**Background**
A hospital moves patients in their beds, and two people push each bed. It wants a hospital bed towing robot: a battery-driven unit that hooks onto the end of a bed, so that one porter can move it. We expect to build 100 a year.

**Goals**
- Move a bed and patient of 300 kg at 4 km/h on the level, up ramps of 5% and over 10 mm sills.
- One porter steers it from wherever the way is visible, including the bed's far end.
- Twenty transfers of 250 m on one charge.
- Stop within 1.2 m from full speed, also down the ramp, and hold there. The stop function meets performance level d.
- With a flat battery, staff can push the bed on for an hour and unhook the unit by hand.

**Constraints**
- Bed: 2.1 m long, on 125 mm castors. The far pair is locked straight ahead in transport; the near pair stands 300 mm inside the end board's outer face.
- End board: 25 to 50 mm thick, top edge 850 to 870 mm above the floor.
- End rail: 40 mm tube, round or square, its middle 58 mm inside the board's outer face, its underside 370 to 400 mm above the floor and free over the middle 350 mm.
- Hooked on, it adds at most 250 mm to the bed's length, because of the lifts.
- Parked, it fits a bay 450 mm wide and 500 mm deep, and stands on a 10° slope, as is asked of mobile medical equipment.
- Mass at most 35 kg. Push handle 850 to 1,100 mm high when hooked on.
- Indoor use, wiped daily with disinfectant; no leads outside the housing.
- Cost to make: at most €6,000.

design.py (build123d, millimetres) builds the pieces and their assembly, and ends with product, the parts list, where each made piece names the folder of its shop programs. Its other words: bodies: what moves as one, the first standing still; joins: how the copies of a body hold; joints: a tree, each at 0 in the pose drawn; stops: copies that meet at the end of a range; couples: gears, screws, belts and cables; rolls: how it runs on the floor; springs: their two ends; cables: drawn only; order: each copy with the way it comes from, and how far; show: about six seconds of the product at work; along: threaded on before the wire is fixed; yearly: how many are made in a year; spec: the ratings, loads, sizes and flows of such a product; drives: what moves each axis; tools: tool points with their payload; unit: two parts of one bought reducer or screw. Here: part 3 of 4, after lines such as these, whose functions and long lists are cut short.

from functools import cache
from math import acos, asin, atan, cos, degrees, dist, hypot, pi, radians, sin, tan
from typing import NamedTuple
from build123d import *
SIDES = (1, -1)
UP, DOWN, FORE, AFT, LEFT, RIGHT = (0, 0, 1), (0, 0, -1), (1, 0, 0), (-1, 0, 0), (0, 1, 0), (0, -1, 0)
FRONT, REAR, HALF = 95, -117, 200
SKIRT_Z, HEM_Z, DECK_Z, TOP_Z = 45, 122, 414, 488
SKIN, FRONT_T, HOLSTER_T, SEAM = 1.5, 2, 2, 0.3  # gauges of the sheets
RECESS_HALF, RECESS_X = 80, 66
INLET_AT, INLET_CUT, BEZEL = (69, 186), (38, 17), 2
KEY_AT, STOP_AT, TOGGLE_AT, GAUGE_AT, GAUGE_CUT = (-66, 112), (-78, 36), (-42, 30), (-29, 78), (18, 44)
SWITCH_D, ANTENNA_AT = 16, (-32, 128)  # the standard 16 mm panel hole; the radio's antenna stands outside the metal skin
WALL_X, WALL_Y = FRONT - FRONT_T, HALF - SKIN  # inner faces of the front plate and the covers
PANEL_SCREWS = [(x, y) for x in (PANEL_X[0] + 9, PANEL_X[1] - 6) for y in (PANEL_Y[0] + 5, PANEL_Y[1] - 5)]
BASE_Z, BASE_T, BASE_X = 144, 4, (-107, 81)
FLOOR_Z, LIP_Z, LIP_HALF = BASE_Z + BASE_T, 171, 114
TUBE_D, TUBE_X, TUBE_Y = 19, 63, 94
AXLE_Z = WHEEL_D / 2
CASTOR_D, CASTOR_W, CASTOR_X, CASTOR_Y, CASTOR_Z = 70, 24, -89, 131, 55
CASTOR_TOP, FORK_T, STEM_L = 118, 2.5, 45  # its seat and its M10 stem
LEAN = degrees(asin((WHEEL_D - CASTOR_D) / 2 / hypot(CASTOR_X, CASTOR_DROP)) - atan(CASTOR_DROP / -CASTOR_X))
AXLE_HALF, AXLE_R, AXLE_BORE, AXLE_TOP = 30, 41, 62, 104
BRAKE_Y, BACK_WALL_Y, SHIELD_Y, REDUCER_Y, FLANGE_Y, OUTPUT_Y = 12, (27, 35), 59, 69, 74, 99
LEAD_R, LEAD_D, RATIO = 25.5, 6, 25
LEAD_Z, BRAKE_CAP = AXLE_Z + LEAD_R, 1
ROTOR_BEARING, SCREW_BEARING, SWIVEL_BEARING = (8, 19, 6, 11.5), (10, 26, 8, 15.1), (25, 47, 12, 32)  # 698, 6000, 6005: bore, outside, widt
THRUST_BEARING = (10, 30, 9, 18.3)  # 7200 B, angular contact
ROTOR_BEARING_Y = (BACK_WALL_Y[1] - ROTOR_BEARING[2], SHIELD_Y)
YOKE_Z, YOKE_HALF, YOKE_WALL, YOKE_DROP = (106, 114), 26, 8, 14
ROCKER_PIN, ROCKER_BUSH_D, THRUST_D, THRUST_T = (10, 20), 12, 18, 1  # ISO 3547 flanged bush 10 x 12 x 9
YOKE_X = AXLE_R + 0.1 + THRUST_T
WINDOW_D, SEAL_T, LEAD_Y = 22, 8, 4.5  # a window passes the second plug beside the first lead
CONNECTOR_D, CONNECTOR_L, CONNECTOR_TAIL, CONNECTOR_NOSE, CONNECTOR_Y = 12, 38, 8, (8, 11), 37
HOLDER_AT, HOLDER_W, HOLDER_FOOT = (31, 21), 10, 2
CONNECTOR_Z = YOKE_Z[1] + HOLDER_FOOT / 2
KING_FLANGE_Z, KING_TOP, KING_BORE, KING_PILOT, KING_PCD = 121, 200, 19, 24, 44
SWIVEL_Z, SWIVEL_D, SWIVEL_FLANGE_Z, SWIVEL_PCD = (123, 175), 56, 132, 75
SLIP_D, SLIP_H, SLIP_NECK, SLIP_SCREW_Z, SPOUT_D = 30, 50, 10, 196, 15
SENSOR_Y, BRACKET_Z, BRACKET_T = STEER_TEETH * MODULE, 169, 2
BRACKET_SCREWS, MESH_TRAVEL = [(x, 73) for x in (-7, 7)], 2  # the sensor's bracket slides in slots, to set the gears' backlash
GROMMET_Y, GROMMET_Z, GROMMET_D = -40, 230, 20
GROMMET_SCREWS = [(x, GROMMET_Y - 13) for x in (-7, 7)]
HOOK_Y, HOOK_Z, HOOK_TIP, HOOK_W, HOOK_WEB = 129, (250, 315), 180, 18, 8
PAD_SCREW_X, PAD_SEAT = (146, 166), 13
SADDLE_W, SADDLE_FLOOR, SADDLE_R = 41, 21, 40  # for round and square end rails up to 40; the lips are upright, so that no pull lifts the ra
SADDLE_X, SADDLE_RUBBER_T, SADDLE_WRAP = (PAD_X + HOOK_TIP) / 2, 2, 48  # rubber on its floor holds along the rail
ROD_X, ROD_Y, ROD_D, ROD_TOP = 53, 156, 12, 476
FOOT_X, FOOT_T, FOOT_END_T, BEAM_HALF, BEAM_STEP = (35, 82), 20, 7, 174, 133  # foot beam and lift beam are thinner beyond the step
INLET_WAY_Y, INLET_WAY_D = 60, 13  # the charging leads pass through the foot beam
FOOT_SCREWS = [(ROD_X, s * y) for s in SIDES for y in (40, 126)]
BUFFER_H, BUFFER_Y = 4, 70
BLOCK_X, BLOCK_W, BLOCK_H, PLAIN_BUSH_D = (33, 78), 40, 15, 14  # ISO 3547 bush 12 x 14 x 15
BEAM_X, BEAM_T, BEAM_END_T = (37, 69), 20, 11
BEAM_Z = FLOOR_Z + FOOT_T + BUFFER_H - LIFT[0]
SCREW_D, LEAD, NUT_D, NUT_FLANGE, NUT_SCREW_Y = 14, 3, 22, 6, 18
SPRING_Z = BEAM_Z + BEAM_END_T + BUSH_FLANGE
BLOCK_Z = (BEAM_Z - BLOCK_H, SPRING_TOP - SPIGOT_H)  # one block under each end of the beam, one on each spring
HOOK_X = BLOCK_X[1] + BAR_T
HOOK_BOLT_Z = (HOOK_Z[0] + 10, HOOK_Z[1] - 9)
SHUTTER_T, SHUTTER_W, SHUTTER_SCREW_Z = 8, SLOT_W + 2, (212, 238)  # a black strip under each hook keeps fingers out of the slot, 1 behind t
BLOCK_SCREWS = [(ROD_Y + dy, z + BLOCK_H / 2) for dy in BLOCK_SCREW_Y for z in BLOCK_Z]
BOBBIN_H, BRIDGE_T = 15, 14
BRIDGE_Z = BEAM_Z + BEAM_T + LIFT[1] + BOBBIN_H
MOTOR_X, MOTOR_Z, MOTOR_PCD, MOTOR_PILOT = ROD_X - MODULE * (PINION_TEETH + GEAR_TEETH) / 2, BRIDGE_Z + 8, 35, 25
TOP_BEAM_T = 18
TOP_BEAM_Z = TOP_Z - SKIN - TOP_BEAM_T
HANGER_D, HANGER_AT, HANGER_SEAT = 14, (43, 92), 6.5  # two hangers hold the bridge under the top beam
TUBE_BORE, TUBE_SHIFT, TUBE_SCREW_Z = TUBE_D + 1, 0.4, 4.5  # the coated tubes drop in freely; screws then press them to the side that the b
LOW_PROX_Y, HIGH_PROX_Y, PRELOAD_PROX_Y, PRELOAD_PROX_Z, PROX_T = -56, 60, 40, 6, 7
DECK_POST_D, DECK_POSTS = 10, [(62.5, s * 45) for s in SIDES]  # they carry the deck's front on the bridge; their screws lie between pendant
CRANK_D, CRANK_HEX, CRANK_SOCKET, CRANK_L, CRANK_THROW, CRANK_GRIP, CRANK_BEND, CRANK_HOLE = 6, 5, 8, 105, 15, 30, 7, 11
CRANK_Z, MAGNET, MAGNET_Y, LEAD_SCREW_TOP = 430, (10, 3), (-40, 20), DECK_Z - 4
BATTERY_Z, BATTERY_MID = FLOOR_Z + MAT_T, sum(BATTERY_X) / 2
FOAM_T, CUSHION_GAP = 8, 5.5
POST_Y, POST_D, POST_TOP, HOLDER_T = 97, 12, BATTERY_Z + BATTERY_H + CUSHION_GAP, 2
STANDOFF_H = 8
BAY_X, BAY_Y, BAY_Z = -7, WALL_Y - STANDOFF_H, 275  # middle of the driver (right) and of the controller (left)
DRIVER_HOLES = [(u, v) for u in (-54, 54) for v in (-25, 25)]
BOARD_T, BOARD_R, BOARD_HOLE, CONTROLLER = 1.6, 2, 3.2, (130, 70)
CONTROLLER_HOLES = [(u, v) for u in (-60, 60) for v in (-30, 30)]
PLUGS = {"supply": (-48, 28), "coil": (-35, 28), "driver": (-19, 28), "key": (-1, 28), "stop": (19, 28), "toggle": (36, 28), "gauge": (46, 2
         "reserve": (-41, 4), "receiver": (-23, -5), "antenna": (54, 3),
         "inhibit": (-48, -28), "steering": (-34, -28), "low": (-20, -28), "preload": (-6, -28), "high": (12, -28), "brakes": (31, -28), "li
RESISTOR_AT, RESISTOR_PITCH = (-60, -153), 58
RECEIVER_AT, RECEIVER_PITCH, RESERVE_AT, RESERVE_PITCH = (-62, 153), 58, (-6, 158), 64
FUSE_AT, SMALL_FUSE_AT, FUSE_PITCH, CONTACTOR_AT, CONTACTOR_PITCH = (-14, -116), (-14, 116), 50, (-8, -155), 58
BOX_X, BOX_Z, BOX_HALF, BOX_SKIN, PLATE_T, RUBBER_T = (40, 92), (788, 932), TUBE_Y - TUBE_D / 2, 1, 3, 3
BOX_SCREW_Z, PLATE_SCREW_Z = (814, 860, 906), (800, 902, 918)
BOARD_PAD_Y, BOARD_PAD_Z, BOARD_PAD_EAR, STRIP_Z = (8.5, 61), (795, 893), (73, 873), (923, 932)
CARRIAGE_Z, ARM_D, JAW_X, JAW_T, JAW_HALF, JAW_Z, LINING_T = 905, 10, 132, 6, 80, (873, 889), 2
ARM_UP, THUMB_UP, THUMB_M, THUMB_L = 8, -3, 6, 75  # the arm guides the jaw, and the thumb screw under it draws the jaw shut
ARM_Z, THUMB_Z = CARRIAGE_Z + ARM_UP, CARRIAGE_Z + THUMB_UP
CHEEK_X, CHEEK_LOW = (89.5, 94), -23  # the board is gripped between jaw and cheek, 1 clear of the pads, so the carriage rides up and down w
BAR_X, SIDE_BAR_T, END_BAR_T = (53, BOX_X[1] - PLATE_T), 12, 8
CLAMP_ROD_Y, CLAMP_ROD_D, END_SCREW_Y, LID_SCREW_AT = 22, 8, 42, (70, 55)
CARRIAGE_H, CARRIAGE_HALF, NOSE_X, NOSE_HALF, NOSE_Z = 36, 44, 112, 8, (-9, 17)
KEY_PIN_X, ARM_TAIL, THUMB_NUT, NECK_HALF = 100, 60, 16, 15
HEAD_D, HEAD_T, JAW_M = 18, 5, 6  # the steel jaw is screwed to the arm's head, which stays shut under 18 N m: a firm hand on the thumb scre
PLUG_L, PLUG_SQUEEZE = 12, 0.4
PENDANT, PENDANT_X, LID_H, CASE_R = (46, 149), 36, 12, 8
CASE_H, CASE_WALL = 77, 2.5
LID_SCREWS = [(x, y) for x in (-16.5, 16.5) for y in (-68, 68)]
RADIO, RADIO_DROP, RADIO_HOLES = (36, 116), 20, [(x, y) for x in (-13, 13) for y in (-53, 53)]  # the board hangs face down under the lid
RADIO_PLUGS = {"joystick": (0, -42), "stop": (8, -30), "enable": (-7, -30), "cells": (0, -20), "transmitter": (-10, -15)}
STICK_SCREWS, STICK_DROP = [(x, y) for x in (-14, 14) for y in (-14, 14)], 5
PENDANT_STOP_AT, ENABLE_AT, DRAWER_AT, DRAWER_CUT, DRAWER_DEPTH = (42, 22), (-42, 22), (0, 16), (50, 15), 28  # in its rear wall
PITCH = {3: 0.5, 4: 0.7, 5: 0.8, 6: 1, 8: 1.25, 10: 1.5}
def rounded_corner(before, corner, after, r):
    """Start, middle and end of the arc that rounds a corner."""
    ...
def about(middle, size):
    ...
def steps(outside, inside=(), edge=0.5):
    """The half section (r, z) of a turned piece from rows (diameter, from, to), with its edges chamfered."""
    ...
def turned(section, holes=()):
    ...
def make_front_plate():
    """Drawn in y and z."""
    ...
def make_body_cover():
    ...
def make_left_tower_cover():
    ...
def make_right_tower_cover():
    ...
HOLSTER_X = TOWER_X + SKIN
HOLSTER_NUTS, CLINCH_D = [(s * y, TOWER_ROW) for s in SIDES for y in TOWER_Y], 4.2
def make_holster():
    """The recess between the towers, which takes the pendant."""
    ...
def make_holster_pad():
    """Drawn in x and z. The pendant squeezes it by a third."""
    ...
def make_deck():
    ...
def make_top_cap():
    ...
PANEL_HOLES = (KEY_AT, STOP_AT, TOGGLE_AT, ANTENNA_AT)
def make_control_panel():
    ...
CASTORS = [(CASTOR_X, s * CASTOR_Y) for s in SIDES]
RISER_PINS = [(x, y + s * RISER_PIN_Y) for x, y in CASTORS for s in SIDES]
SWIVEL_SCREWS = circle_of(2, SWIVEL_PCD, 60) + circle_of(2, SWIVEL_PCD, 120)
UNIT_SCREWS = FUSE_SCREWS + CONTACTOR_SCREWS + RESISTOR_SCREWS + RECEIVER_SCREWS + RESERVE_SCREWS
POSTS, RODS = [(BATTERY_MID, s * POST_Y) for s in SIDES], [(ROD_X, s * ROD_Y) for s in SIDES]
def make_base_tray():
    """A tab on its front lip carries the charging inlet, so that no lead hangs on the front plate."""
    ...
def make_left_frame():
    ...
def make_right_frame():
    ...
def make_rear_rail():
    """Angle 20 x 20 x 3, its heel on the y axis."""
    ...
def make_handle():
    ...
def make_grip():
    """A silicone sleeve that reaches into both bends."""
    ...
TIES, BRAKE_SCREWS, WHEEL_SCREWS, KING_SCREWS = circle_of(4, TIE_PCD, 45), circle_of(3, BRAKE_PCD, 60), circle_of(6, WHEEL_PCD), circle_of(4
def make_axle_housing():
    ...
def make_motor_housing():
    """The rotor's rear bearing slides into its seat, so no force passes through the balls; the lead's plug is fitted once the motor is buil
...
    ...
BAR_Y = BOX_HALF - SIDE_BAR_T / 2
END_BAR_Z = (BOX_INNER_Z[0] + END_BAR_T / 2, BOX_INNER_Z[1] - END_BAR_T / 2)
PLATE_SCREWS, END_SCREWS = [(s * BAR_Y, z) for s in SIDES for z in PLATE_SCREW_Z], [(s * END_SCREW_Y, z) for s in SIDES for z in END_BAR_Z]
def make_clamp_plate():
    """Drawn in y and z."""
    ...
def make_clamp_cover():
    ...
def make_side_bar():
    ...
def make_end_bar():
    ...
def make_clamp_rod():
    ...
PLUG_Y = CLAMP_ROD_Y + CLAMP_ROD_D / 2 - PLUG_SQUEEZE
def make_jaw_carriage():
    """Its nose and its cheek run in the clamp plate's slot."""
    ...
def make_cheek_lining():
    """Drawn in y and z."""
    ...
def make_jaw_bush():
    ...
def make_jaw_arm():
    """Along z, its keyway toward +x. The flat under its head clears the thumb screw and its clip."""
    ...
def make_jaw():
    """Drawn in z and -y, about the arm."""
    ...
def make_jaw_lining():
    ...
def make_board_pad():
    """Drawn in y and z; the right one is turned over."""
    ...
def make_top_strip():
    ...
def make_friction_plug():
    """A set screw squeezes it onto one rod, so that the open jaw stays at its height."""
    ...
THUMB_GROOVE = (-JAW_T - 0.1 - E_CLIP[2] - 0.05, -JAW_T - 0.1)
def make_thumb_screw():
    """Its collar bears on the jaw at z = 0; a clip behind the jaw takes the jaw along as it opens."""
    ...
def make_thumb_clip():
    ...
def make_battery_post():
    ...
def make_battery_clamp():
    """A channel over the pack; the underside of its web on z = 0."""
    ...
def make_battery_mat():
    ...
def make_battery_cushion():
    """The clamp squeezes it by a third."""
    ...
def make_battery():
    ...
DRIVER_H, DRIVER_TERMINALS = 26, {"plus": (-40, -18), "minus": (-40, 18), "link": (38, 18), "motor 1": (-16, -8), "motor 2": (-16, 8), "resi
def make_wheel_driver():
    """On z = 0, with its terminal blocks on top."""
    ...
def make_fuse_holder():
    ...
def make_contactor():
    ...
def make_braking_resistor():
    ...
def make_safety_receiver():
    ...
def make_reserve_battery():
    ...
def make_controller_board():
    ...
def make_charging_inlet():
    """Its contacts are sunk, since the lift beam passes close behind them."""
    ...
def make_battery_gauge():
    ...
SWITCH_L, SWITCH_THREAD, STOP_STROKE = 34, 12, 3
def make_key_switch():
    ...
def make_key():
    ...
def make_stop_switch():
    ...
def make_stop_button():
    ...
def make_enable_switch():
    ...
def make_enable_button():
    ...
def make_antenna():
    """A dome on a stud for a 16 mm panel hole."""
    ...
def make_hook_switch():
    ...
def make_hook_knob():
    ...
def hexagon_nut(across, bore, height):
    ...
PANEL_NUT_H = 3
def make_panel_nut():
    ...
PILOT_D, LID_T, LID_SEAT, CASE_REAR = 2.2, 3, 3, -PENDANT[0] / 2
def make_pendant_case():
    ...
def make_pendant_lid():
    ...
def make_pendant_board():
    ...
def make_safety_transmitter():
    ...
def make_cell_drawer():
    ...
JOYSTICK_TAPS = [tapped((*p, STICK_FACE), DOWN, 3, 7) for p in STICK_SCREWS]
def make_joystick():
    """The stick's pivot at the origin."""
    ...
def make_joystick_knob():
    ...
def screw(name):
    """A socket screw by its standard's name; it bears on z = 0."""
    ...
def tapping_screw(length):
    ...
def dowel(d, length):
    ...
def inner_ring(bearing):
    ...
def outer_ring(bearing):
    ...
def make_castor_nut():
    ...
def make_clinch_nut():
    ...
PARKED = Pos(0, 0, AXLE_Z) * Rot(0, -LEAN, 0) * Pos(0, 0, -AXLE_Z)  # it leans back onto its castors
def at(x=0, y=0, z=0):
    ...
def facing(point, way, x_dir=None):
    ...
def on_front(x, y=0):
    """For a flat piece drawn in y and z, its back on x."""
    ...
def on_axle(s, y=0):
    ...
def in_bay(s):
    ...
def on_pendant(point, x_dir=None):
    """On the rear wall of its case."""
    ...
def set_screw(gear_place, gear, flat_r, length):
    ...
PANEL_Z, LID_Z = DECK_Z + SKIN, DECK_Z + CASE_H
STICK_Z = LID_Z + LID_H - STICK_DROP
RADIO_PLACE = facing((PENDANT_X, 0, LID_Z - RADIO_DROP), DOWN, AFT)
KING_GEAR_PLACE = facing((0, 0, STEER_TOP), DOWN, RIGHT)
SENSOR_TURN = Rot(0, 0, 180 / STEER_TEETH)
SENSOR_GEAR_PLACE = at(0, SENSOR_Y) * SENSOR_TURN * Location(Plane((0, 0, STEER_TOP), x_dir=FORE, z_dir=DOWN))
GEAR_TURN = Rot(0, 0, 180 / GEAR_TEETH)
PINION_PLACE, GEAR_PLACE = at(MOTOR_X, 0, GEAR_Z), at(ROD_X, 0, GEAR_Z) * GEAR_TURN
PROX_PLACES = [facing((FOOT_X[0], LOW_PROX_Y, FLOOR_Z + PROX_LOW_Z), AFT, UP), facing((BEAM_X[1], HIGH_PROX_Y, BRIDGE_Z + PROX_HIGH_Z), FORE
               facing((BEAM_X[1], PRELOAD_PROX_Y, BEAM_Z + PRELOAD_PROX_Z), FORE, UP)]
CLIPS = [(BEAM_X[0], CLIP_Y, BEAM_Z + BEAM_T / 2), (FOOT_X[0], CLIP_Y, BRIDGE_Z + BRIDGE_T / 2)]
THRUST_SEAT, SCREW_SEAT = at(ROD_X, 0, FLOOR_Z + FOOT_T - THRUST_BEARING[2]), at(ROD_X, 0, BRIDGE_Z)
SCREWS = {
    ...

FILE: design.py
    "Wheel screw": ("ISO10642 M5x12", [on_axle(s, WEB_Y) * Pos(*p) for s in SIDES for p in WHEEL_SCREWS]),
    "Kingpin screw": ("ISO10642 M6x16", [facing((*p, YOKE_Z[0]), DOWN) for p in KING_SCREWS]),
    "Clip screw": ("ISO4762 M4x8", [at(*p, YOKE_Z[1] + HOLDER_FOOT) for p in HOLDER_SCREWS]),
    "Slip ring screw": ("ISO4026 M4x4", [facing((KING_BORE / 2 - 0.03 + 4, 0, SLIP_SCREW_Z), FORE)]),
    "Swivel screw": ("ISO4762 M6x16", [at(*p, FLOOR_Z) for p in SWIVEL_SCREWS]),
    "Base screw": ("ISO4762 M6x16", [facing((*p, BASE_Z), DOWN) for p in FOOT_SCREWS + RODS + POSTS]),
    "Rod screw": ("ISO4762 M6x16", [at(*p, TOP_BEAM_Z + TOP_BEAM_T - HANGER_SEAT) for p in RODS]),
    "Battery screw": ("ISO4762 M6x12", [at(*p, POST_TOP + HOLDER_T) for p in POSTS]),
    "Mount screw": ("ISO4762 M4x8", [*(at(*p, FLOOR_Z + BRACKET_T) for p in BRACKET_SCREWS + GROMMET_SCREWS), *(at(*p, FLOOR_Z + 4) for p in UNIT_SCREWS)]),
    "Driver screw": ("ISO4762 M4x10", [in_bay(-1) * Pos(*p, 3) for p in DRIVER_HOLES]),
    "Board screw": ("ISO4762 M3x6", [in_bay(1) * Pos(*p, BOARD_T) for p in CONTROLLER_HOLES]),
    "Sensor screw": ("ISO10642 M3x12", [place * Pos(0, 0, PROX_T) for place in PROX_PLACES]),
    "Gear screw": ("ISO4026 M4x6", [set_screw(KING_GEAR_PLACE, KING_GEAR, KING_GEAR.bore / 2 - 0.02, 6), set_screw(SENSOR_GEAR_PLACE, SENSOR_GEAR, 2.5, 6),
                                    set_screw(PINION_PLACE, LIFT_PINION, 3.5, 6), set_screw(GEAR_PLACE, LIFT_GEAR, 4.5, 6)]),
    "Nut screw": ("ISO4762 M5x20", [at(*p, BEAM_Z + BEAM_T + NUT_FLANGE) for p in NUT_SCREWS]),
    "Motor screw": ("ISO4762 M4x12", [at(*p, BRIDGE_Z + BRIDGE_T) for p in MOTOR_SCREWS]),
    "Bridge screw": ("ISO4762 M6x25", [*(facing((*p, BRIDGE_Z), DOWN) for p in HANGERS), *(at(*p, TOP_BEAM_Z + TOP_BEAM_T - HANGER_SEAT) for p in HANGERS)]),
    "Post screw": ("ISO4762 M4x25", [facing((*p, BRIDGE_Z), DOWN) for p in DECK_POSTS]),
    "Handle screw": ("ISO4762 M5x30", [facing((x - TUBE_D / 2, y, FLOOR_Z + FOOT_T / 2), AFT) for x, y in TUBES]),
    "Tube screw": ("ISO4026 M5x16", [facing((x + TUBE_D / 2 + 16, y, TOP_BEAM_Z + TUBE_SCREW_Z), FORE) for x, y in TUBES]),
    "Hook bolt": ("ISO4762 M8x16", [facing((BLOCK_X[1], s * HOOK_Y, z), AFT) for s in SIDES for z in HOOK_BOLT_Z]),
    "Block screw": ("ISO4762 M5x16", [facing((HOOK_X, s * y, z), FORE) for s in SIDES for y, z in BLOCK_SCREWS]),
    "Shutter screw": ("ISO10642 M4x16", [facing((HOOK_X + SHUTTER_T, *p), FORE) for p in SHUTTER_SCREWS]),
    "Pad screw": ("ISO4762 M4x20", [at(x, s * HOOK_Y, HOOK_Z[1] + PAD_SEAT) for s in SIDES for x in PAD_SCREW_X]),
    "Box screw": ("ISO7380 M4x30", [facing((TUBE_X, s * (TUBE_Y + TUBE_D / 2), z), (0, s, 0)) for s in SIDES for z in BOX_SCREW_Z]),

    "Plate screw": ("ISO7380 M4x10", [facing((BOX_X[1], *p), FORE) for p in PLATE_SCREWS]),
    "End bar screw": ("ISO10642 M3x10", [facing((BOX_X[1], *p), FORE) for p in END_SCREWS]),
    "Lid screw": ("ISO7380 M3x6", [facing((LID_SCREW_AT[0], s * LID_SCREW_AT[1], z), way) for z, way in zip(BOX_Z, (DOWN, UP)) for s in SIDES]),
    "Jaw screw": (f"ISO7380 M{JAW_M}x12", [facing((JAW_X + JAW_T, 0, ARM_Z), FORE)]),
    "Plug screw": ("ISO4026 M6x6", [facing((TUBE_X, PLUG_Y + PLUG_L + 6, CARRIAGE_Z), LEFT)]),
    "Stick screw": ("ISO7380 M3x8", [at(PENDANT_X + x, y, LID_Z + LID_H) for x, y in STICK_SCREWS]),
}


def screws(job):
    name, places = SCREWS[job]
    return [place * screw(name) for place in places]


def copies(piece, places):
    return [place * piece for place in places]


def on_both(piece):
    return copies(piece, [on_axle(s) for s in SIDES])


if __name__ == "__main__":
    rotor_seats = [on_axle(s, y) for s in SIDES for y in ROTOR_BEARING_Y]
    swivel_seats = [at(z=SWIVEL_Z[0]), at(z=SWIVEL_SEATS[1])]
    stop_seats = [at(*STOP_AT, PANEL_Z), on_pendant(PENDANT_STOP_AT)]
    pendant_nuts = [on_pendant(p, LEFT) * Pos(0, 0, -CASE_WALL - PANEL_NUT_H) for p in (PENDANT_STOP_AT, ENABLE_AT)]
    assembly = Compound(children=[
        PARKED * make_base_tray(),  # Base tray-1
        PARKED * make_left_frame(),  # Left frame-1
        PARKED * make_right_frame(),  # Right frame-1
        facing((REAR + SKIN, 0, DECK_Z - SKIN), DOWN, FORE) * make_rear_rail(),  # Rear rail-1
        on_front(WALL_X) * make_front_plate(),  # Front plate-1
        PARKED * make_body_cover(),  # Body cover-1
        PARKED * make_left_tower_cover(),  # Left tower cover-1
        PARKED * make_right_tower_cover(),  # Right tower cover-1
        PARKED * make_holster(),  # Holster-1
        *copies(make_holster_pad(), [facing((0, y, 0), RIGHT, FORE) for y in (RECESS_HALF, FOAM_T - RECESS_HALF)]),  # Holster pad
        at(z=DECK_Z - SKIN) * make_deck(),  # Deck-1
        at(z=TOP_Z - SKIN) * make_top_cap(),  # Top cap-1
        at(z=DECK_Z) * make_control_panel(),  # Control panel-1
        *copies(make_clinch_nut(), [facing((*p, DECK_Z - SKIN), DOWN) for p in PANEL_SCREWS]),  # Clinch nut
        *copies(make_clinch_nut(), [facing((HOLSTER_X + HOLSTER_T, *p), FORE) for p in HOLSTER_NUTS]),  # Holster nut
        *copies(turned(steps([(MAGNET[0], 0, MAGNET[1])], edge=0)), [facing((RECESS_X, y, CRANK_Z), FORE) for y in MAGNET_Y]),  # Crank magnet
        facing((RECESS_X - CRANK_D / 2, -(CRANK_L + CRANK_GRIP) / 2, CRANK_Z), LEFT, UP) * make_release_crank(),  # Release crank-1
        PARKED * make_handle(),  # Handle-1
        PARKED * make_grip(),  # Grip-1

        on_axle(1) * make_axle_housing(),  # Axle housing-1
        *on_both(make_motor_housing()),  # Motor housing
        *on_both(make_stator()),  # Stator
        *on_both(make_rotor()),  # Rotor
        *on_both(make_rotor_shaft()),  # Rotor shaft
        *copies(inner_ring(ROTOR_BEARING), rotor_seats),  # Rotor bearing inner
        *copies(outer_ring(ROTOR_BEARING), rotor_seats),  # Rotor bearing outer
        *copies(tube(ROTOR_BEARING[1] - 0.4, 15, WAVE_H), [on_axle(s, WAVE_Y) for s in SIDES]),  # Wave washer
        *on_both(make_brake()),  # Brake
        *on_both(make_brake_disc()),  # Brake disc
        *on_both(make_end_shield()),  # End shield
        *on_both(make_reducer()),  # Reducer
        *on_both(make_reducer_input()),  # Reducer input
        *on_both(make_reducer_output()),  # Reducer output
        *on_both(make_wheel_hub()),  # Wheel hub
        *on_both(make_tyre()),  # Tyre

        PARKED * make_yoke(),  # Yoke-1
        *copies(make_rocker_bush(), [facing((s * YOKE_X, 0, AXLE_Z), (s, 0, 0)) for s in SIDES]),  # Rocker bush
        *copies(dowel(*ROCKER_PIN), [facing((s * AXLE_BORE / 2, 0, AXLE_Z), (s, 0, 0)) for s in SIDES]),  # Rocker pin
        *copies(make_lead_seal(), [facing((s * AXLE_R, 0, LEAD_Z), (s, 0, 0), UP) for s in SIDES]),  # Lead seal
        *copies(make_connector_clip(), [facing((x, y, YOKE_Z[1]), UP, (y, 0, 0)) for x, y in HOLDER_SCREWS]),  # Connector clip
        *copies(make_drive_plug(), [facing((0, s * CONNECTOR_Y, CONNECTOR_Z), FORE, UP) for s in SIDES]),  # Drive plug
        *copies(make_drive_socket(), [facing((0, s * CONNECTOR_Y, CONNECTOR_Z), AFT, UP) for s in SIDES]),  # Drive socket
        PARKED * make_kingpin(),  # Kingpin-1
        PARKED * make_swivel_housing(),  # Swivel housing-1
        *copies(inner_ring(SWIVEL_BEARING), swivel_seats),  # Swivel bearing inner
        *copies(outer_ring(SWIVEL_BEARING), swivel_seats),  # Swivel bearing outer
        at(z=CLIP_GROOVE[1]) * make_circlip(),  # Circlip-1
        PARKED * make_swivel_spacer(),  # Swivel spacer-1
        at(z=KING_TOP) * make_slip_ring(),  # Slip ring-1
        at(z=KING_TOP) * make_slip_ring_rotor(),  # Slip ring rotor-1
        KING_GEAR_PLACE * make_kingpin_gear(),  # Kingpin gear-1
        SENSOR_GEAR_PLACE * make_sensor_gear(),  # Sensor gear-1
        PARKED * make_sensor_bracket(),  # Sensor bracket-1
        at(0, SENSOR_Y, BRACKET_Z - BRACKET_T) * make_angle_sensor(),  # Angle sensor-1
        at(0, SENSOR_Y, BRACKET_Z - BRACKET_T) * SENSOR_TURN * make_angle_sensor_shaft(),  # Angle sensor shaft-1
        at(0, SENSOR_Y, BRACKET_Z) * hexagon_nut(16, 10, 5),  # Sensor nut-1
        PARKED * make_cable_bracket(),  # Cable bracket-1
        facing((0, GROMMET_Y, GROMMET_Z), RIGHT) * make_grommet(),  # Grommet-1
        *copies(make_castor_riser(), [at(*p, CASTOR_TOP) for p in CASTORS]),  # Castor riser
        *copies(dowel(4, 10), [at(*p, FLOOR_Z - 10) for p in RISER_PINS]),  # Riser pin
        *copies(make_castor_fork(), [at(*p, CASTOR_Z) for p in CASTORS]),  # Castor fork
        *copies(make_castor_nut(), [at(*p, FLOOR_Z) for p in CASTORS]),  # Castor nut
        *copies(make_castor_wheel(), [facing((*p, CASTOR_Z), LEFT) for p in CASTORS]),  # Castor wheel

        at(z=FLOOR_Z) * make_foot_beam(),  # Foot beam-1
        at(z=BRIDGE_Z) * make_bridge(),  # Bridge-1
        *copies(make_bridge_hanger(), [at(*p, BRIDGE_Z + BRIDGE_T) for p in HANGERS]),  # Bridge hanger
        *copies(make_deck_post(), [at(*p, BRIDGE_Z + BRIDGE_T) for p in DECK_POSTS]),  # Deck post
        at(z=TOP_BEAM_Z) * make_top_beam(),  # Top beam-1
        *copies(make_guide_rod(), [at(*p, FLOOR_Z) for p in RODS]),  # Guide rod
        *copies(make_buffer(), [at(*p, FLOOR_Z + FOOT_T + BUFFER_H) for p in BOBBINS]),  # Buffer
        *copies(make_bobbin(), [at(*p, BRIDGE_Z) for p in BOBBINS]),  # Bobbin
        at(ROD_X) * GEAR_TURN * make_lead_screw(),  # Lead screw-1
        THRUST_SEAT * inner_ring(THRUST_BEARING),  # Thrust bearing inner-1
        THRUST_SEAT * outer_ring(THRUST_BEARING),  # Thrust bearing outer-1
        SCREW_SEAT * inner_ring(SCREW_BEARING),  # Screw bearing inner-1
        SCREW_SEAT * outer_ring(SCREW_BEARING),  # Screw bearing outer-1
        SCREW_SEAT * Pos(0, 0, SCREW_BEARING[2]) * tube(SCREW_BEARING[1] - 0.4, 21, WAVE_H),  # Screw wave washer-1
        at(MOTOR_X, 0, MOTOR_Z) * make_lift_motor(),  # Lift motor-1
        at(MOTOR_X, 0, MOTOR_Z) * make_lift_motor_shaft(),  # Lift motor shaft-1
        PINION_PLACE * make_lift_pinion(),  # Lift pinion-1
        GEAR_PLACE * make_lift_gear(),  # Lift gear-1
        at(z=BEAM_Z) * make_lift_beam(),  # Lift beam-1
        at(ROD_X, 0, BEAM_Z) * make_lead_nut(),  # Lead nut-1
        *copies(make_guide_bush(), [at(*p, BEAM_Z) for p in RODS]),  # Guide bush
        *copies(make_preload_spring(), [at(*p, SPRING_Z) for p in RODS]),  # Preload spring
        *copies(make_proximity_switch(), PROX_PLACES),  # Proximity switch
        *copies(make_cable_clip(), [facing(p, AFT, LEFT) for p in CLIPS]),  # Cable clip
        *copies(make_bush_block(), [at(0, y, z) for z in BLOCK_Z for _, y in RODS]),  # Bush block
        *copies(make_plain_bush(), [at(*p, z) for z in BLOCK_Z for p in RODS]),  # Plain bush
        on_front(BLOCK_X[1]) * make_crossbar(),  # Crossbar-1
        *copies(make_shutter(), [on_front(HOOK_X, s * HOOK_Y) for s in SIDES]),  # Shutter
        *copies(make_hook(), [at(y=s * HOOK_Y) for s in SIDES]),  # Hook
        *copies(make_hook_pad(), [at(0, s * HOOK_Y, HOOK_Z[1]) for s in SIDES]),  # Hook pad
        *copies(make_saddle_lining(), [at(SADDLE_X, s * HOOK_Y, HOOK_Z[1] + SADDLE_FLOOR - SADDLE_RUBBER_T) for s in SIDES]),  # Saddle lining

        on_front(BAR_X[1]) * make_clamp_plate(),  # Clamp plate-1
        PARKED * make_clamp_cover(),  # Clamp cover-1
        *copies(make_side_bar(), [at(y=s * BAR_Y) for s in SIDES]),  # Side bar
        *copies(make_end_bar(), [at(z=z) for z in END_BAR_Z]),  # End bar
        *copies(make_clamp_rod(), [at(TUBE_X, s * CLAMP_ROD_Y) for s in SIDES]),  # Clamp rod
        *copies(make_board_pad(), [on_front(BOX_X[1]), facing((BOX_X[1] + RUBBER_T, 0, 0), AFT, RIGHT)]),  # Board pad
        *copies(make_top_strip(), [on_front(BOX_X[1], s * (BOARD_PAD_Y[1] + 3) / 2) for s in SIDES]),  # Top strip
        at(z=CARRIAGE_Z) * make_jaw_carriage(),  # Jaw carriage-1
        *copies(make_jaw_bush(), [facing((TUBE_X, s * CLAMP_ROD_Y, CARRIAGE_Z - k * CARRIAGE_H / 2), (0, 0, k)) for k in SIDES for s in SIDES]),  # Jaw bush
        facing((CHEEK_X[1], 0, CARRIAGE_Z), FORE, LEFT) * make_cheek_lining(),  # Cheek lining-1
        facing((TUBE_X, PLUG_Y, CARRIAGE_Z), LEFT) * make_friction_plug(),  # Friction plug-1
        facing((KEY_PIN_X, 0, CARRIAGE_Z + NOSE_Z[1]), DOWN) * dowel(4, 6),  # Key pin-1
        facing((JAW_X + JAW_T, 0, THUMB_Z), FORE) * make_thumb_screw(),  # Thumb screw-1
        facing((JAW_X + JAW_T + THUMB_GROOVE[0] + 0.025, 0, THUMB_Z), FORE, RIGHT) * make_thumb_clip(),  # Thumb clip-1
        facing((0, 0, ARM_Z), FORE, UP) * make_jaw_arm(),  # Jaw arm-1
        facing((JAW_X, 0, ARM_Z), FORE, UP) * make_jaw(),  # Jaw-1
        on_front(JAW_X - LINING_T) * make_jaw_lining(),  # Jaw lining-1

        at(z=BATTERY_Z) * make_battery(),  # Battery-1
        at(z=FLOOR_Z) * make_battery_mat(),  # Battery mat-1
        at(z=POST_TOP - FOAM_T) * make_battery_cushion(),  # Battery cushion-1
        *copies(make_battery_post(), [at(*p, FLOOR_Z) for p in POSTS]),  # Battery post
        at(z=POST_TOP) * make_battery_clamp(),  # Battery clamp-1
        in_bay(-1) * make_wheel_driver(),  # Wheel driver-1
        *copies(tube(7.1, 4, STANDOFF_H), [in_bay(-1) * Pos(*p, -STANDOFF_H) for p in DRIVER_HOLES]),  # Driver standoff
        in_bay(1) * make_controller_board(),  # Controller board-1
        *copies(tube(4.2, 3, STANDOFF_H), [in_bay(1) * Pos(*p, -STANDOFF_H) for p in CONTROLLER_HOLES]),  # Board standoff
        at(*FUSE_AT, FLOOR_Z) * make_fuse_holder(),  # Fuse holder-1
        at(*SMALL_FUSE_AT, FLOOR_Z) * make_fuse_holder(),  # Small fuse holder-1
        at(*CONTACTOR_AT, FLOOR_Z) * make_contactor(),  # Contactor-1
        at(*RESISTOR_AT, FLOOR_Z) * Rot(0, 0, 90) * make_braking_resistor(),  # Braking resistor-1
        at(*RECEIVER_AT, FLOOR_Z) * Rot(0, 0, 90) * make_safety_receiver(),  # Safety receiver-1
        at(*RESERVE_AT, FLOOR_Z) * make_reserve_battery(),  # Reserve battery-1
        facing((WALL_X, *INLET_AT), FORE, LEFT) * make_charging_inlet(),  # Charging inlet-1
        facing((*GAUGE_AT, PANEL_Z), UP, LEFT) * make_battery_gauge(),  # Battery gauge-1
        at(*KEY_AT, PANEL_Z) * make_key_switch(),  # Key switch-1
        at(*KEY_AT, PANEL_Z) * make_key(),  # Key-1
        *copies(make_stop_switch(), stop_seats),  # Stop switch
        *copies(make_stop_button(), stop_seats),  # Stop button
        at(*TOGGLE_AT, PANEL_Z) * make_hook_switch(),  # Hook switch-1
        at(*TOGGLE_AT, PANEL_Z) * make_hook_knob(),  # Hook knob-1
        at(*ANTENNA_AT, PANEL_Z) * make_antenna(),  # Antenna-1
        *copies(make_panel_nut(), [at(*p, DECK_Z - PANEL_NUT_H) for p in PANEL_HOLES] + pendant_nuts),  # Panel nut

        at(PENDANT_X, 0, DECK_Z) * make_pendant_case(),  # Pendant case-1
        at(PENDANT_X, 0, LID_Z) * make_pendant_lid(),  # Pendant lid-1
        RADIO_PLACE * make_pendant_board(),  # Pendant board-1
        at(PENDANT_X, 0, DECK_Z) * make_safety_transmitter(),  # Safety transmitter-1
        on_pendant(ENABLE_AT) * make_enable_switch(),  # Enable switch-1
        on_pendant(ENABLE_AT) * make_enable_button(),  # Enable button-1
        on_pendant(DRAWER_AT, LEFT) * make_cell_drawer(),  # Cell drawer-1
        at(PENDANT_X, 0, STICK_Z) * make_joystick(),  # Joystick-1
        at(PENDANT_X, 0, STICK_Z) * make_joystick_knob(),  # Joystick knob-1
        *copies(tapping_screw(9.5), [at(PENDANT_X + x, y, LID_Z + LID_SEAT) for x, y in LID_SCREWS]),  # Case screw
        *copies(tapping_screw(9.5), [RADIO_PLACE * Pos(*p, BOARD_T) for p in RADIO_HOLES]),  # Radio screw

        *screws("Side screw"),  # Side screw
        *screws("Rear screw"),  # Rear screw
        *screws("Front screw"),  # Front screw
        *screws("Deck screw"),  # Deck screw
        *screws("Cap screw"),  # Cap screw
        *screws("Beam screw"),  # Beam screw
        *screws("Tower screw"),  # Tower screw
        *screws("Panel screw"),  # Panel screw
        *screws("Drive screw"),  # Drive screw
        *screws("Brake screw"),  # Brake screw
        *screws("Wheel screw"),  # Wheel screw
        *screws("Kingpin screw"),  # Kingpin screw
        *screws("Clip screw"),  # Clip screw
        *screws("Slip ring screw"),  # Slip ring screw
        *screws("Swivel screw"),  # Swivel screw
        *screws("Base screw"),  # Base screw
        *screws("Rod screw"),  # Rod screw
        *screws("Battery screw"),  # Battery screw
        *screws("Mount screw"),  # Mount screw
        *screws("Driver screw"),  # Driver screw
        *screws("Board screw"),  # Board screw
        *screws("Sensor screw"),  # Sensor screw
        *screws("Gear screw"),  # Gear screw
        *screws("Nut screw"),  # Nut screw
        *screws("Motor screw"),  # Motor screw
        *screws("Bridge screw"),  # Bridge screw
        *screws("Post screw"),  # Post screw
        *screws("Handle screw"),  # Handle screw
        *screws("Tube screw"),  # Tube screw
        *screws("Hook bolt"),  # Hook bolt
        *screws("Block screw"),  # Block screw
        *screws("Shutter screw"),  # Shutter screw
        *screws("Pad screw"),  # Pad screw
        *screws("Box screw"),  # Box screw
        *screws("Plate screw"),  # Plate screw
        *screws("End bar screw"),  # End bar screw
        *screws("Lid screw"),  # Lid screw
        *screws("Jaw screw"),  # Jaw screw
        *screws("Plug screw"),  # Plug screw
        *screws("Stick screw"),  # Stick screw
    ])


# ---------------------------------------------------------------- product

def spot(*point):
    return [round(v, 3) for v in (PARKED * Pos(*point)).position]


def toward(way):
    return [round(v, 6) for v in Vector(way).normalized().rotate(Axis.Y, -LEAN)]


def shift(way, length):
    return [v * length for v in toward(way)]


def each(name, *numbers):
    """The names of copies; all of a screw's, if no numbers are given."""
    return [f"{name}-{n}" for n in numbers or range(1, len(SCREWS[name][1]) + 1)]


def share(job, n):
    """The left (1) or right (2) half of a set of screws."""
    names = each(job)
    return names[(n - 1) * len(names) // 2:n * len(names) // 2]


def made(name, material, finish, **more):
    return {name: {"folder": name.lower().replace(" ", "_"), "material": material, "finish": finish, **more}}


def bought(name, what, finish, grams, material="steel", **more):
    return {name: {"bought": what, "finish": finish, "material": material, "grams": grams, **more}}


def thread(male, d, pitch, start, end):
    return {"male": male, "d": d, "pitch": pitch, "from": list(start), "to": list(end)}


def threads(holes):
    return [thread(False, h.tap, PITCH[h.tap], h.at, Vector(h.at) + Vector(h.way) * h.thread) for h in holes]


def joint(name, kind, on, moves, point, axis, **more):
    return {"name": name, "type": kind, "on": on, "moves": moves, "at": spot(*point), "axis": toward(axis), **more}


def put(names, way=None, travel=30, **more):
    step = {"put": [names] if isinstance(names, str) else names, **more}
    return step | {"from": toward(way), "travel": travel} if way else step


def group(name, *steps_of_group):
    return {"group": name, "steps": list(steps_of_group)}


def run(body, corners, r):
    """Points and directions along straights and bends of radius r."""
    points = [Vector(p) for p in corners]
    marks = [(points[0], points[1] - points[0])]
    for a, b, c in zip(points, points[1:], points[2:]):
        start, _, end = rounded_corner(a, b, c, r)
        marks += [(start, b - a), (end, c - b)]
    marks.append((points[-1], points[-1] - points[-2]))
    return [[body, spot(*p), toward(way)] for k, (p, way) in enumerate(marks) if not k or (p - marks[k - 1][0]).length > 0.5]


def cable(d, colour, *corners, body="frame"):
    return {"d": d, "finish": f"{colour} rubber", "through": run(body, corners, 3.2 * d)}


def plug(name, out=0):
    """A connector of the controller, or a point that far in front of it."""
    u, v = PLUGS[name]
    return BAY_X - v, BAY_Y - BOARD_T - out, BAY_Z + u


def terminal(name, out=0):
    u, v = DRIVER_TERMINALS[name]
    return BAY_X + v, DRIVER_H + out - BAY_Y, BAY_Z + u


def to_plug(name, d, colour, out, *corners):
    """A lead that comes level with its connector, that far in front of it, and ends there."""
    return cable(d, colour, *corners, plug(name, out), plug(name))


def to_connector(s, way, inside):
    """A drive lead: from inside the axle housing through its front (1) or rear (-1) window, and in a loop to its half of the connector."""
    window, apex = (way * AXLE_R, s * LEAD_Y, LEAD_Z), way * (YOKE_OUT + 2 + LEAD_BEND)
    loop = [(way * YOKE_OUT, *window[1:]), (apex, *window[1:]), (apex, s * CONNECTOR_Y, CONNECTOR_Z), (way * (CONNECTOR_L + CONNECTOR_TAIL), s * CONNECTOR_Y, CONNECTOR_Z)]
    return {"d": LEAD_D, "finish": "black rubber", "through": inside(window) + run("bogie", loop, LEAD_BEND)[1:]}


def motor_lead(s):
    return to_connector(s, 1, lambda window: run("axle", [(0, s * BACK_WALL_Y[1], LEAD_Z), (0, *window[1:]), window], LEAD_BEND))


def slip_ring_lead(s):
    """It comes down the kingpin."""
    top, bottom = ((0, s * LEAD_Y, z) for z in (KING_TOP - SLIP_NECK, SWIVEL_Z[0] + 10))
    return to_connector(s, -1, lambda window: run("bogie", [top, bottom], 0) + run("axle", [bottom, (0, *window[1:]), window], LEAD_BEND)[1:])


def from_spout(name, x):
    end = terminal(name)
    return cable(LEAD_D, "black", (x, GROMMET_Y - 6, GROMMET_Z), (x, -82, GROMMET_Z), (end[0], -135, end[2]), end)


def in_pendant(name, d, colour, z, *corners):
    """A lead that comes under its connector at that height; it is long enough for the lid to be lifted clear."""
    u, v = RADIO_PLUGS[name]
    path = [*corners, (-u, v, z), (-u, v, CASE_H - RADIO_DROP - BOARD_T)]
    return cable(d, colour, *((PENDANT_X + x, y, DECK_Z + height) for x, y, height in path), body="pendant")


def studs(middle, height):
    return [(x, middle[1], FLOOR_Z + height) for x in about(middle[0], 24)]


def from_inlet(aside, x_out):
    """Down behind the tray's front lip, and back through the foot beam; the three leads lie side by side."""
    x, y, z = FOOT_X[1] + 4, INLET_WAY_Y + aside, FLOOR_Z + FOOT_T / 2
    return [(x, y, INLET_AT[1] - INLET_CUT[1] / 2), (x, y, z), (x_out, y, z)]


def wheel_drive(n, s):
    """The steps that build one wheel drive."""
    out, inward = (0, s, 0), (0, -s, 0)
    rear, front = (each("Rotor bearing inner", k) + each("Rotor bearing outer", k) for k in (2 * n - 1, 2 * n))
    return [group(f"rotor {n}", put(f"Rotor shaft-{n}"), put(f"Rotor-{n}", out, 45), put(rear, inward), put(front, out)),
            group(f"motor {n}", put(f"Motor housing-{n}"), put(f"Stator-{n}", out), put(f"@rotor {n}", out, 50), put(f"Wave washer-{n}", out), put(f"End shield-{n}", out),
                  put([f"Brake-{n}", f"Brake disc-{n}"], inward), put(share("Brake screw", n), inward),
                  put([f"Reducer-{n}", f"Reducer input-{n}", f"Reducer output-{n}"], out)),
            group(f"wheel {n}", put(f"Wheel hub-{n}"), put(f"Tyre-{n}", inward, 40)),
            put(f"@motor {n}", out), put(share("Drive screw", n), out, 60), put(f"@wheel {n}", out, 40), put(share("Wheel screw", n), out)]


ALUMINIUM, SHEET_ALUMINIUM, STEEL, STAINLESS, ACETAL = "aluminium 6061-T6", "aluminium 5052-H32", "mild steel S235", "stainless steel 304", "acetal (POM)"
WHITE, GREY, BLACK = "white paint", "dark grey paint", "#1b1b1e paint"

WHEEL_MOTOR = "frameless brushless motor 60 x 21, 24 V 160 W 8 A, 0.34 N m (0.68 peak), 4500 rpm, with Hall sensors"
BRAKE, REDUCER = "spring-applied brake 44 x 15 with end cap, 24 V 6 W, 0.5 N m", "planetary reducer 60, 25:1, 20 N m, flange output with its own bearings and lip seal"
GEARMOTOR, LEAD_SCREW = "DC gear motor 42, 24 V 30 W 1.6 A, 0.8 N m, 270 rpm", "lead screw Tr14x3 with machined ends, hexagon socket and bronze flange nut"
CASTOR, ANGLE_SENSOR = "rigid castor 70 x 24 with stem M10x45, blue polyurethane, 500 N", "Hall angle sensor 22, 5 V, 360 degrees"
SLIP_RING, THRUST = "capsule slip ring 30 x 50, 6 rings 16 A and 14 rings 2 A", "angular contact ball bearing 7200 B, sealed, 10 x 30 x 9"
ENABLE_SWITCH, CONNECTOR = "three-position enabling switch 16 mm, two gold contacts", "round in-line motor connector 12 mm, keyed, IP66, 3 poles 20 A and 7 poles 2 A"
KEY_SWITCH, STOP_SWITCH = "key switch 16 mm, three positions, two poles, 24 V 5 A", "emergency stop switch 16 mm, latching, two break contacts, 24 V 5 A"
HOOK_SWITCH, JOYSTICK = "selector switch 16 mm, spring return to centre, 24 V 1 A", "thumb joystick, two axes, self-centring, 5k"
BARREL = [thread(True, SWITCH_D, 1, (0, 0, 0), (0, 0, -SWITCH_THREAD))]
NAMES = {1: "left", 2: "right"}
LEAD_BEND = 3.1 * LEAD_D
WHEEL_SPEED = 1080  # degrees a second: 4.2 km/h
THUMB_TURN = 360 / PITCH[THUMB_M]  # degrees for a millimetre of the jaw
STEER = 15
LEVEL = round(degrees(atan(tan(radians(LEAN)) * sin(radians(STEER)))), 2)

pieces = {}
for entry in (
    made("Base tray", STEEL, GREY), made("Left frame", STEEL, GREY), made("Right frame", STEEL, GREY), made("Rear rail", STEEL, "zinc steel"),
    *(made(name, SHEET_ALUMINIUM, WHITE) for name in ("Front plate", "Deck", "Top cap")),
    *(made(name, SHEET_ALUMINIUM, WHITE, inside="#6f6c68 paint") for name in ("Body cover", "Left tower cover", "Right tower cover")),
    made("Holster", STEEL, WHITE), made("Control panel", STAINLESS, "stainless steel"),
    made("Handle", "alloy steel 42CrMo4", WHITE),
    made("Battery cushion", "foam", "black rubber"), made("Shutter", ACETAL, "black plastic"),
    *(made(name, ALUMINIUM, BLACK) for name in ("Axle housing", "Motor housing", "End shield", "Jaw carriage")),
    *(made(name, ALUMINIUM, "aluminium") for name in ("Swivel housing", "Castor riser", "Foot beam", "Bridge", "Top beam", "Lift beam", "Bush block",
                                                      "Hook", "Side bar", "End bar", "Battery post", "Yoke", "Swivel spacer", "Bridge hanger", "Deck post")),
    made("Wheel hub", ALUMINIUM, GREY), made("Rotor shaft", "steel C45", "steel"), made("Kingpin", "steel C45", "blackened steel"), made("Kingpin gear", "brass C360", "brass"),
    made("Sensor gear", "brass C360", "brass"), made("Lift pinion", "steel C45", "blackened steel"), made("Lift gear", "brass C360", "brass"),
    made("Crossbar", STEEL, BLACK), *(made(name, STEEL, "zinc steel") for name in ("Sensor bracket", "Cable bracket", "Battery clamp")),
    made("Guide bush", ACETAL, "white plastic"), made("Hook pad", ALUMINIUM, "#e9dcb4 paint"), made("Saddle lining", "rubber NBR", "#e9dcb4 rubber"),
    made("Preload spring", "spring steel", "blackened steel"),
    made("Clamp plate", SHEET_ALUMINIUM, "aluminium"), made("Jaw", "structural steel S355", "zinc steel"), made("Clamp cover", STAINLESS, "stainless steel"),
    made("Jaw arm", "steel C45", "blackened steel"),
    *(made(name, "rubber EPDM", "black rubber") for name in ("Board pad", "Top strip", "Jaw lining", "Cheek lining", "Battery mat")),
    made("Pendant case", "PA12", "#b4b4b8 paint"), made("Pendant lid", "PA12", "#f0cf1c paint"),
    made("Controller board", "FR4", "green"), made("Pendant board", "FR4", "green"),
    bought("Grip", "closed-cell silicone grip sleeve with smooth skin, 19 x 28 x 155", "#f0b81c rubber", 25, "foam"),
    bought("Holster pad", "soft closed-cell silicone pad with smooth skin, 43.5 x 70 x 8", "black rubber", 8, "foam"),
    bought("Stator", WHEEL_MOTOR, "copper", 190), bought("Rotor", WHEEL_MOTOR, "steel", 90),
    bought("Brake", BRAKE, "zinc steel", 120), bought("Brake disc", BRAKE, "steel", 15),
    bought("Reducer", REDUCER, "steel", 380), bought("Reducer input", REDUCER, "steel", 30), bought("Reducer output", REDUCER, "steel", 200, threads=threads(OUTPUT_TAPS)),
    bought("Tyre", "tyre ring 125 x 36 x 107, polyurethane 85 Shore A", "#c8962c rubber", 135, "rubber"),
    bought("Circlip", "circlip DIN 471 25x1.2", "blackened steel", 2, "spring steel", flexible=True),
    bought("Angle sensor", ANGLE_SENSOR, "black plastic", 18, threads=[thread(True, 10, 0.75, (0, 0, 0), (0, 0, 8))]), bought("Angle sensor shaft", ANGLE_SENSOR, "steel", 8),
    bought("Castor fork", CASTOR, "#b9ab6a paint", 200, threads=[thread(True, 10, PITCH[10], (0, 0, FORK_H + STEM_L), (0, 0, FORK_H))]), bought("Castor wheel", CASTOR, "#2456c0 rubber", 120, "rubber"),
    bought("Guide rod", "hardened and ground shaft 12 g6 x 328, both ends tapped M6", "chrome", 283, threads=threads(ROD_TAPS)),
    bought("Clamp rod", "hardened and ground stainless shaft 8 f7 x 142", "stainless steel", 56),
    bought("Plain bush", "wrapped plain bush ISO 3547 12 x 14 x 15, PTFE lined", "bronze", 5),
    bought("Jaw bush", "wrapped plain bush ISO 3547 8 x 10 x 12, PTFE lined", "bronze", 2.5),
    bought("Rocker bush", "wrapped flanged bush ISO 3547 10 x 12 x 9, PTFE lined", "bronze", 3),
    bought("Rocker pin", "hardened dowel pin ISO 8734 10x20", "steel", 12),
    bought("Slip ring", SLIP_RING, "black plastic", 60, "plastic"), bought("Slip ring rotor", SLIP_RING, "black plastic", 35, "plastic"),
    bought("Drive plug", CONNECTOR, "black plastic", 9, "plastic"), bought("Drive socket", CONNECTOR, "black plastic", 9, "plastic"),
    bought("Connector clip", "screw-down nylon spring clip for 12 mm", "white plastic", 1, "plastic", flexible=True),
    bought("Lead seal", "slit EPDM sealing insert for a 22 mm hole, 8 long, for two leads of 6 mm", "black rubber", 3, "rubber"),
    bought("Thrust bearing inner", THRUST, "steel", 13), bought("Thrust bearing outer", THRUST, "steel", 19),
    bought("Screw wave washer", "wave spring washer for a 26 mm bearing, free height 1.6", "blackened steel", 0.4, "spring steel"),
    bought("Release crank", "crank key with 5 mm hexagon, 105 x 15 x 30", "zinc steel", 32),
    bought("Wave washer", "wave spring washer for a 19 mm bearing, free height 1.4", "blackened steel", 0.2, "spring steel"),
    bought("Grommet", "rubber grommet for a 20 mm hole in 2 mm sheet, bore 14.6", "black rubber", 2, "rubber"),
    bought("Cable clip", "self-adhesive cable clip for 2.5 mm", "white plastic", 0.5, "plastic"),
    bought("Bobbin", "rubber buffer 15 x 15 with M4 stud", "black rubber", 7, "rubber", threads=[thread(True, 4, 0.7, (0, 0, 0), (0, 0, 10))]),
    bought("Lead screw", LEAD_SCREW, "steel", 210), bought("Lead nut", LEAD_SCREW, "bronze", 85, "bronze"),
    bought("Lift motor", GEARMOTOR, "zinc steel", 620, threads=threads(GEARMOTOR_TAPS)), bought("Lift motor shaft", GEARMOTOR, "steel", 25),
    bought("Proximity switch", "inductive proximity switch 12 x 32, 24 V NPN, range 4 mm on all metals", "#e07820 plastic", 12, "plastic"),
    bought("Thumb screw", "captive knurled stainless thumb screw M6x75, grooved for its clip", "stainless steel", 40, threads=[thread(True, THUMB_M, PITCH[THUMB_M], (0, 0, THUMB_GROOVE[0] - 2), (0, 0, -THUMB_L))]),
    bought("Friction plug", "polyurethane round cord 4.8, 90 Shore A, 12 long", "#c8962c rubber", 1, "rubber"),
    bought("Battery", "LiFePO4 battery 25.6 V 12 Ah, 24 A, with side terminals, protection board and thermistor", "#2b2f38 plastic", 3200, "plastic"),
    bought("Wheel driver", "dual brushless motor driver 24 V 2 x 20 A, regenerative, with braking chopper and safe-torque-off input", BLACK, 320, "aluminium"),
    bought("Braking resistor", "aluminium-housed braking resistor 3.3 ohm 50 W", "aluminium", 45, "aluminium"),
    bought("Safety receiver", "wireless emergency stop receiver, PL d, 24 V 2 W, two monitored force-guided relays of 5 A in series, drops out in 0.1 s", "#f0cf1c plastic", 130, "plastic"),
    bought("Safety transmitter", "wireless emergency stop transmitter module, PL d, 3 V 25 mA, two input channels, with its own antenna", "black plastic", 8, "plastic"),
    bought("Reserve battery", "bolt-down battery box with nine CR123A lithium cells, 27 V 1.5 Ah, and a 1 A fuse", "black plastic", 195, "plastic"),
    bought("Antenna", "panel dome antenna for 2.4 GHz and the safety link's band, 16 mm stud, two leads", "black plastic", 18, "plastic", threads=BARREL),
    bought("Enable switch", ENABLE_SWITCH, "black plastic", 12, "plastic", threads=BARREL), bought("Enable button", ENABLE_SWITCH, "black plastic", 3, "plastic"),
    bought("Cell drawer", "snap-in pull-out drawer for two AAA, 3 V, filled", "black plastic", 38, "plastic"),
    *(bought(name, f"bolt-down blade fuse holder with fuse 32 V {amps} A", "black plastic", 40, "plastic") for name, amps in (("Fuse holder", 25), ("Small fuse holder", 5))),
    bought("Contactor", "DC contactor 24 V 50 A, coil 24 V 5 W", "black plastic", 190, "plastic"),
    bought("Charging inlet", "snap-in charging socket, three poles, 30 V 5 A", "black plastic", 10, "plastic"),
    bought("Battery gauge", "snap-in battery gauge 24 V", "black plastic", 20, "plastic"),
    bought("Key switch", KEY_SWITCH, "black plastic", 28, "plastic", threads=BARREL), bought("Key", KEY_SWITCH, "black plastic", 10),
    bought("Stop switch", STOP_SWITCH, "black plastic", 22, "plastic", threads=BARREL), bought("Stop button", STOP_SWITCH, "#c8321e plastic", 5, "plastic"),
    bought("Hook switch", HOOK_SWITCH, "black plastic", 20, "plastic", threads=BARREL), bought("Hook knob", HOOK_SWITCH, "#16281e plastic", 4, "plastic"),
    bought("Panel nut", "panel nut M16x1", "zinc steel", 3, threads=[thread(False, SWITCH_D, 1, (0, 0, 0), (0, 0, PANEL_NUT_H))]),
    bought("Joystick", JOYSTICK, "black plastic", 30, "plastic", threads=threads(JOYSTICK_TAPS)), bought("Joystick knob", JOYSTICK, "black plastic", 8, "plastic"),
):
    pieces |= entry
pieces |= {name: {"bought": standard} for name, standard in {
    **{job: standard for job, (standard, _) in SCREWS.items()},
    **{f"{name} bearing {ring}": f"BEARING {number}" for name, number in (("Rotor", 698), ("Screw", 6000), ("Swivel", 6005)) for ring in ("inner", "outer")},
    "Clinch nut": "CLINCH M3", "Holster nut": "CLINCH M3", "Driver standoff": "STANDOFF M4x8", "Board standoff": "STANDOFF M3x8", "Castor nut": "ISO7040 M10", "Key pin": "ISO2338 4x6",
    "Riser pin": "ISO2338 4x10", "Thumb clip": "DIN6799 5", "Crank magnet": "MAGNET 10x3",
    "Sensor nut": "ISO4035 M10x0.75", "Buffer": "FOOT 12x4", "Case screw": "TAPPING 2.9x9.5", "Radio screw": "TAPPING 2.9x9.5"}.items()}
for job in ("Side screw", "Rear screw", "Front screw", "Deck screw", "Cap screw", "Tower screw", "Panel screw", "Box screw", "Plate screw", "Lid screw", "Wheel screw", "Pad screw"):
    pieces[job]["finish"] = "stainless steel"

FOUR = (1, 2, 3, 4)
bodies = {
    "frame": ["Base tray-1"],
    "bogie": ["Yoke-1", "Kingpin-1", "Circlip-1", "Swivel spacer-1", "Kingpin gear-1", "Gear screw-1", "Slip ring rotor-1", "Slip ring screw-1",
              *each("Kingpin screw"), *each("Connector clip", *FOUR), *each("Clip screw"),
              *(copy for name in ("Swivel bearing inner", "Rocker bush", "Drive plug", "Drive socket") for copy in each(name, 1, 2))],
    "axle": ["Axle housing-1", *each("Rotor bearing outer", *FOUR), *each("Drive screw"), *each("Brake screw"),
             *(copy for name in ("Rocker pin", "Motor housing", "Stator", "Brake", "End shield", "Wave washer", "Reducer", "Lead seal") for copy in each(name, 1, 2))],
    **{f"{side} wheel": [f"Wheel hub-{n}", f"Tyre-{n}", f"Reducer output-{n}", *share("Wheel screw", n)] for n, side in NAMES.items()},
    **{f"{side} rotor": [f"Rotor shaft-{n}", f"Rotor-{n}", f"Brake disc-{n}", f"Reducer input-{n}", *each("Rotor bearing inner", 2 * n - 1, 2 * n)] for n, side in NAMES.items()},
    **{f"{side} castor": [f"Castor wheel-{n}"] for n, side in NAMES.items()},
    "steering sensor": ["Angle sensor shaft-1", "Sensor gear-1", "Gear screw-2"],
    "lift motor": ["Lift motor shaft-1", "Lift pinion-1", "Gear screw-3"],
    "lead screw": ["Lead screw-1", "Lift gear-1", "Gear screw-4", "Thrust bearing inner-1", "Screw bearing inner-1"],
    "lift beam": ["Lift beam-1", "Lead nut-1", "Proximity switch-3", "Sensor screw-3", "Cable clip-1", *each("Nut screw"),
                  *(copy for name in ("Guide bush", "Preload spring") for copy in each(name, 1, 2))],
    "hooks": ["Crossbar-1", *each("Bush block", *FOUR), *each("Plain bush", *FOUR), *each("Hook", 1, 2), *each("Hook pad", 1, 2), *each("Saddle lining", 1, 2),
              *each("Shutter", 1, 2), *each("Hook bolt"), *each("Block screw"), *each("Pad screw"), *each("Shutter screw")],
    "jaw carriage": ["Jaw carriage-1", "Friction plug-1", "Plug screw-1", "Key pin-1", "Cheek lining-1", *each("Jaw bush", *FOUR)],
    "thumb screw": ["Thumb screw-1", "Thumb clip-1"],
    "jaw": ["Jaw arm-1", "Jaw-1", "Jaw lining-1", "Jaw screw-1"],
    "key": ["Key-1"], "stop button": ["Stop button-1"], "hook knob": ["Hook knob-1"],
    "pendant": ["Pendant case-1", "Pendant lid-1", "Pendant board-1", "Joystick-1", *each("Case screw", *FOUR), *each("Radio screw", *FOUR), *each("Stick screw"),
                "Stop switch-2", "Enable switch-1", "Cell drawer-1", "Safety transmitter-1", *each("Panel nut", 5, 6)],
    "stick": ["Joystick knob-1"], "pendant stop": ["Stop button-2"], "enable button": ["Enable button-1"],
}

joins = [
    ["Left frame-1", "Base tray-1", "weld"], ["Right frame-1", "Base tray-1", "weld"],  # MIG fillets under the tray
    ["Grip-1", "Handle-1", "glue"], ["Charging inlet-1", "Base tray-1", "snap"], ["Battery gauge-1", "Control panel-1", "snap"],
    ["Cell drawer-1", "Pendant case-1", "snap"], ["Key pin-1", "Jaw carriage-1", "press"], ["Slip ring-1", "Grommet-1", "press"],
    ["Thumb clip-1", "Thumb screw-1", "snap"], ["Cheek lining-1", "Jaw carriage-1", "glue"], ["Safety transmitter-1", "Pendant case-1", "glue"],
    ["Circlip-1", "Kingpin-1", "snap"], ["Jaw lining-1", "Jaw-1", "glue"],
    ["Battery mat-1", "Base tray-1", "glue"], ["Battery cushion-1", "Battery clamp-1", "glue"], ["Grommet-1", "Cable bracket-1", "snap"],
    ["Cable clip-1", "Lift beam-1", "glue"], ["Cable clip-2", "Bridge-1", "glue"], *([f"Plain bush-{n}", f"Bush block-{n}", "press"] for n in FOUR),
    ["Thrust bearing inner-1", "Lead screw-1", "press"], ["Screw bearing inner-1", "Lead screw-1", "press"],
    *([f"Jaw bush-{n}", "Jaw carriage-1", "press"] for n in FOUR), *([f"Riser pin-{n}", f"Castor riser-{(n + 1) // 2}", "press"] for n in FOUR),
    *([f"{piece}-{n}", f"{seat}-1", "press"] for n in FOUR for piece, seat in (  # they clinch: the sheet flows into their groove
        ("Clinch nut", "Deck"), ("Holster nut", "Holster"), ("Driver standoff", "Right frame"), ("Board standoff", "Left frame"))),
    *([f"{piece}-{n}", f"{seat}-1", how] for n in (1, 2) for piece, seat, how in (
        ("Holster pad", "Holster", "glue"), ("Board pad", "Clamp plate", "glue"), ("Top strip", "Clamp plate", "glue"), ("Buffer", "Foot beam", "glue"),
        ("Guide bush", "Lift beam", "press"), ("Swivel bearing outer", "Swivel housing", "press"), ("Rocker bush", "Yoke", "press"), ("Rocker pin", "Axle housing", "press"),
        ("Crank magnet", "Holster", "glue"), ("Crank magnet", "Release crank", "magnet"), ("Lead seal", "Axle housing", "press"))),
    *(join for n in (1, 2) for join in (
        [f"Stator-{n}", f"Motor housing-{n}", "glue"], [f"Rotor-{n}", f"Rotor shaft-{n}", "glue"], [f"Tyre-{n}", f"Wheel hub-{n}", "glue"],  # epoxy
        [f"Rotor bearing outer-{2 * n - 1}", f"Motor housing-{n}", "glue"],  # retaining compound
        [f"Drive plug-{n}", f"Connector clip-{2 * n - 1}", "snap"], [f"Drive socket-{n}", f"Connector clip-{2 * n}", "snap"], [f"Saddle lining-{n}", f"Hook pad-{n}", "glue"],
        *([ring, f"Rotor shaft-{n}", "press"] for ring in each("Rotor bearing inner", 2 * n - 1, 2 * n)))),
]
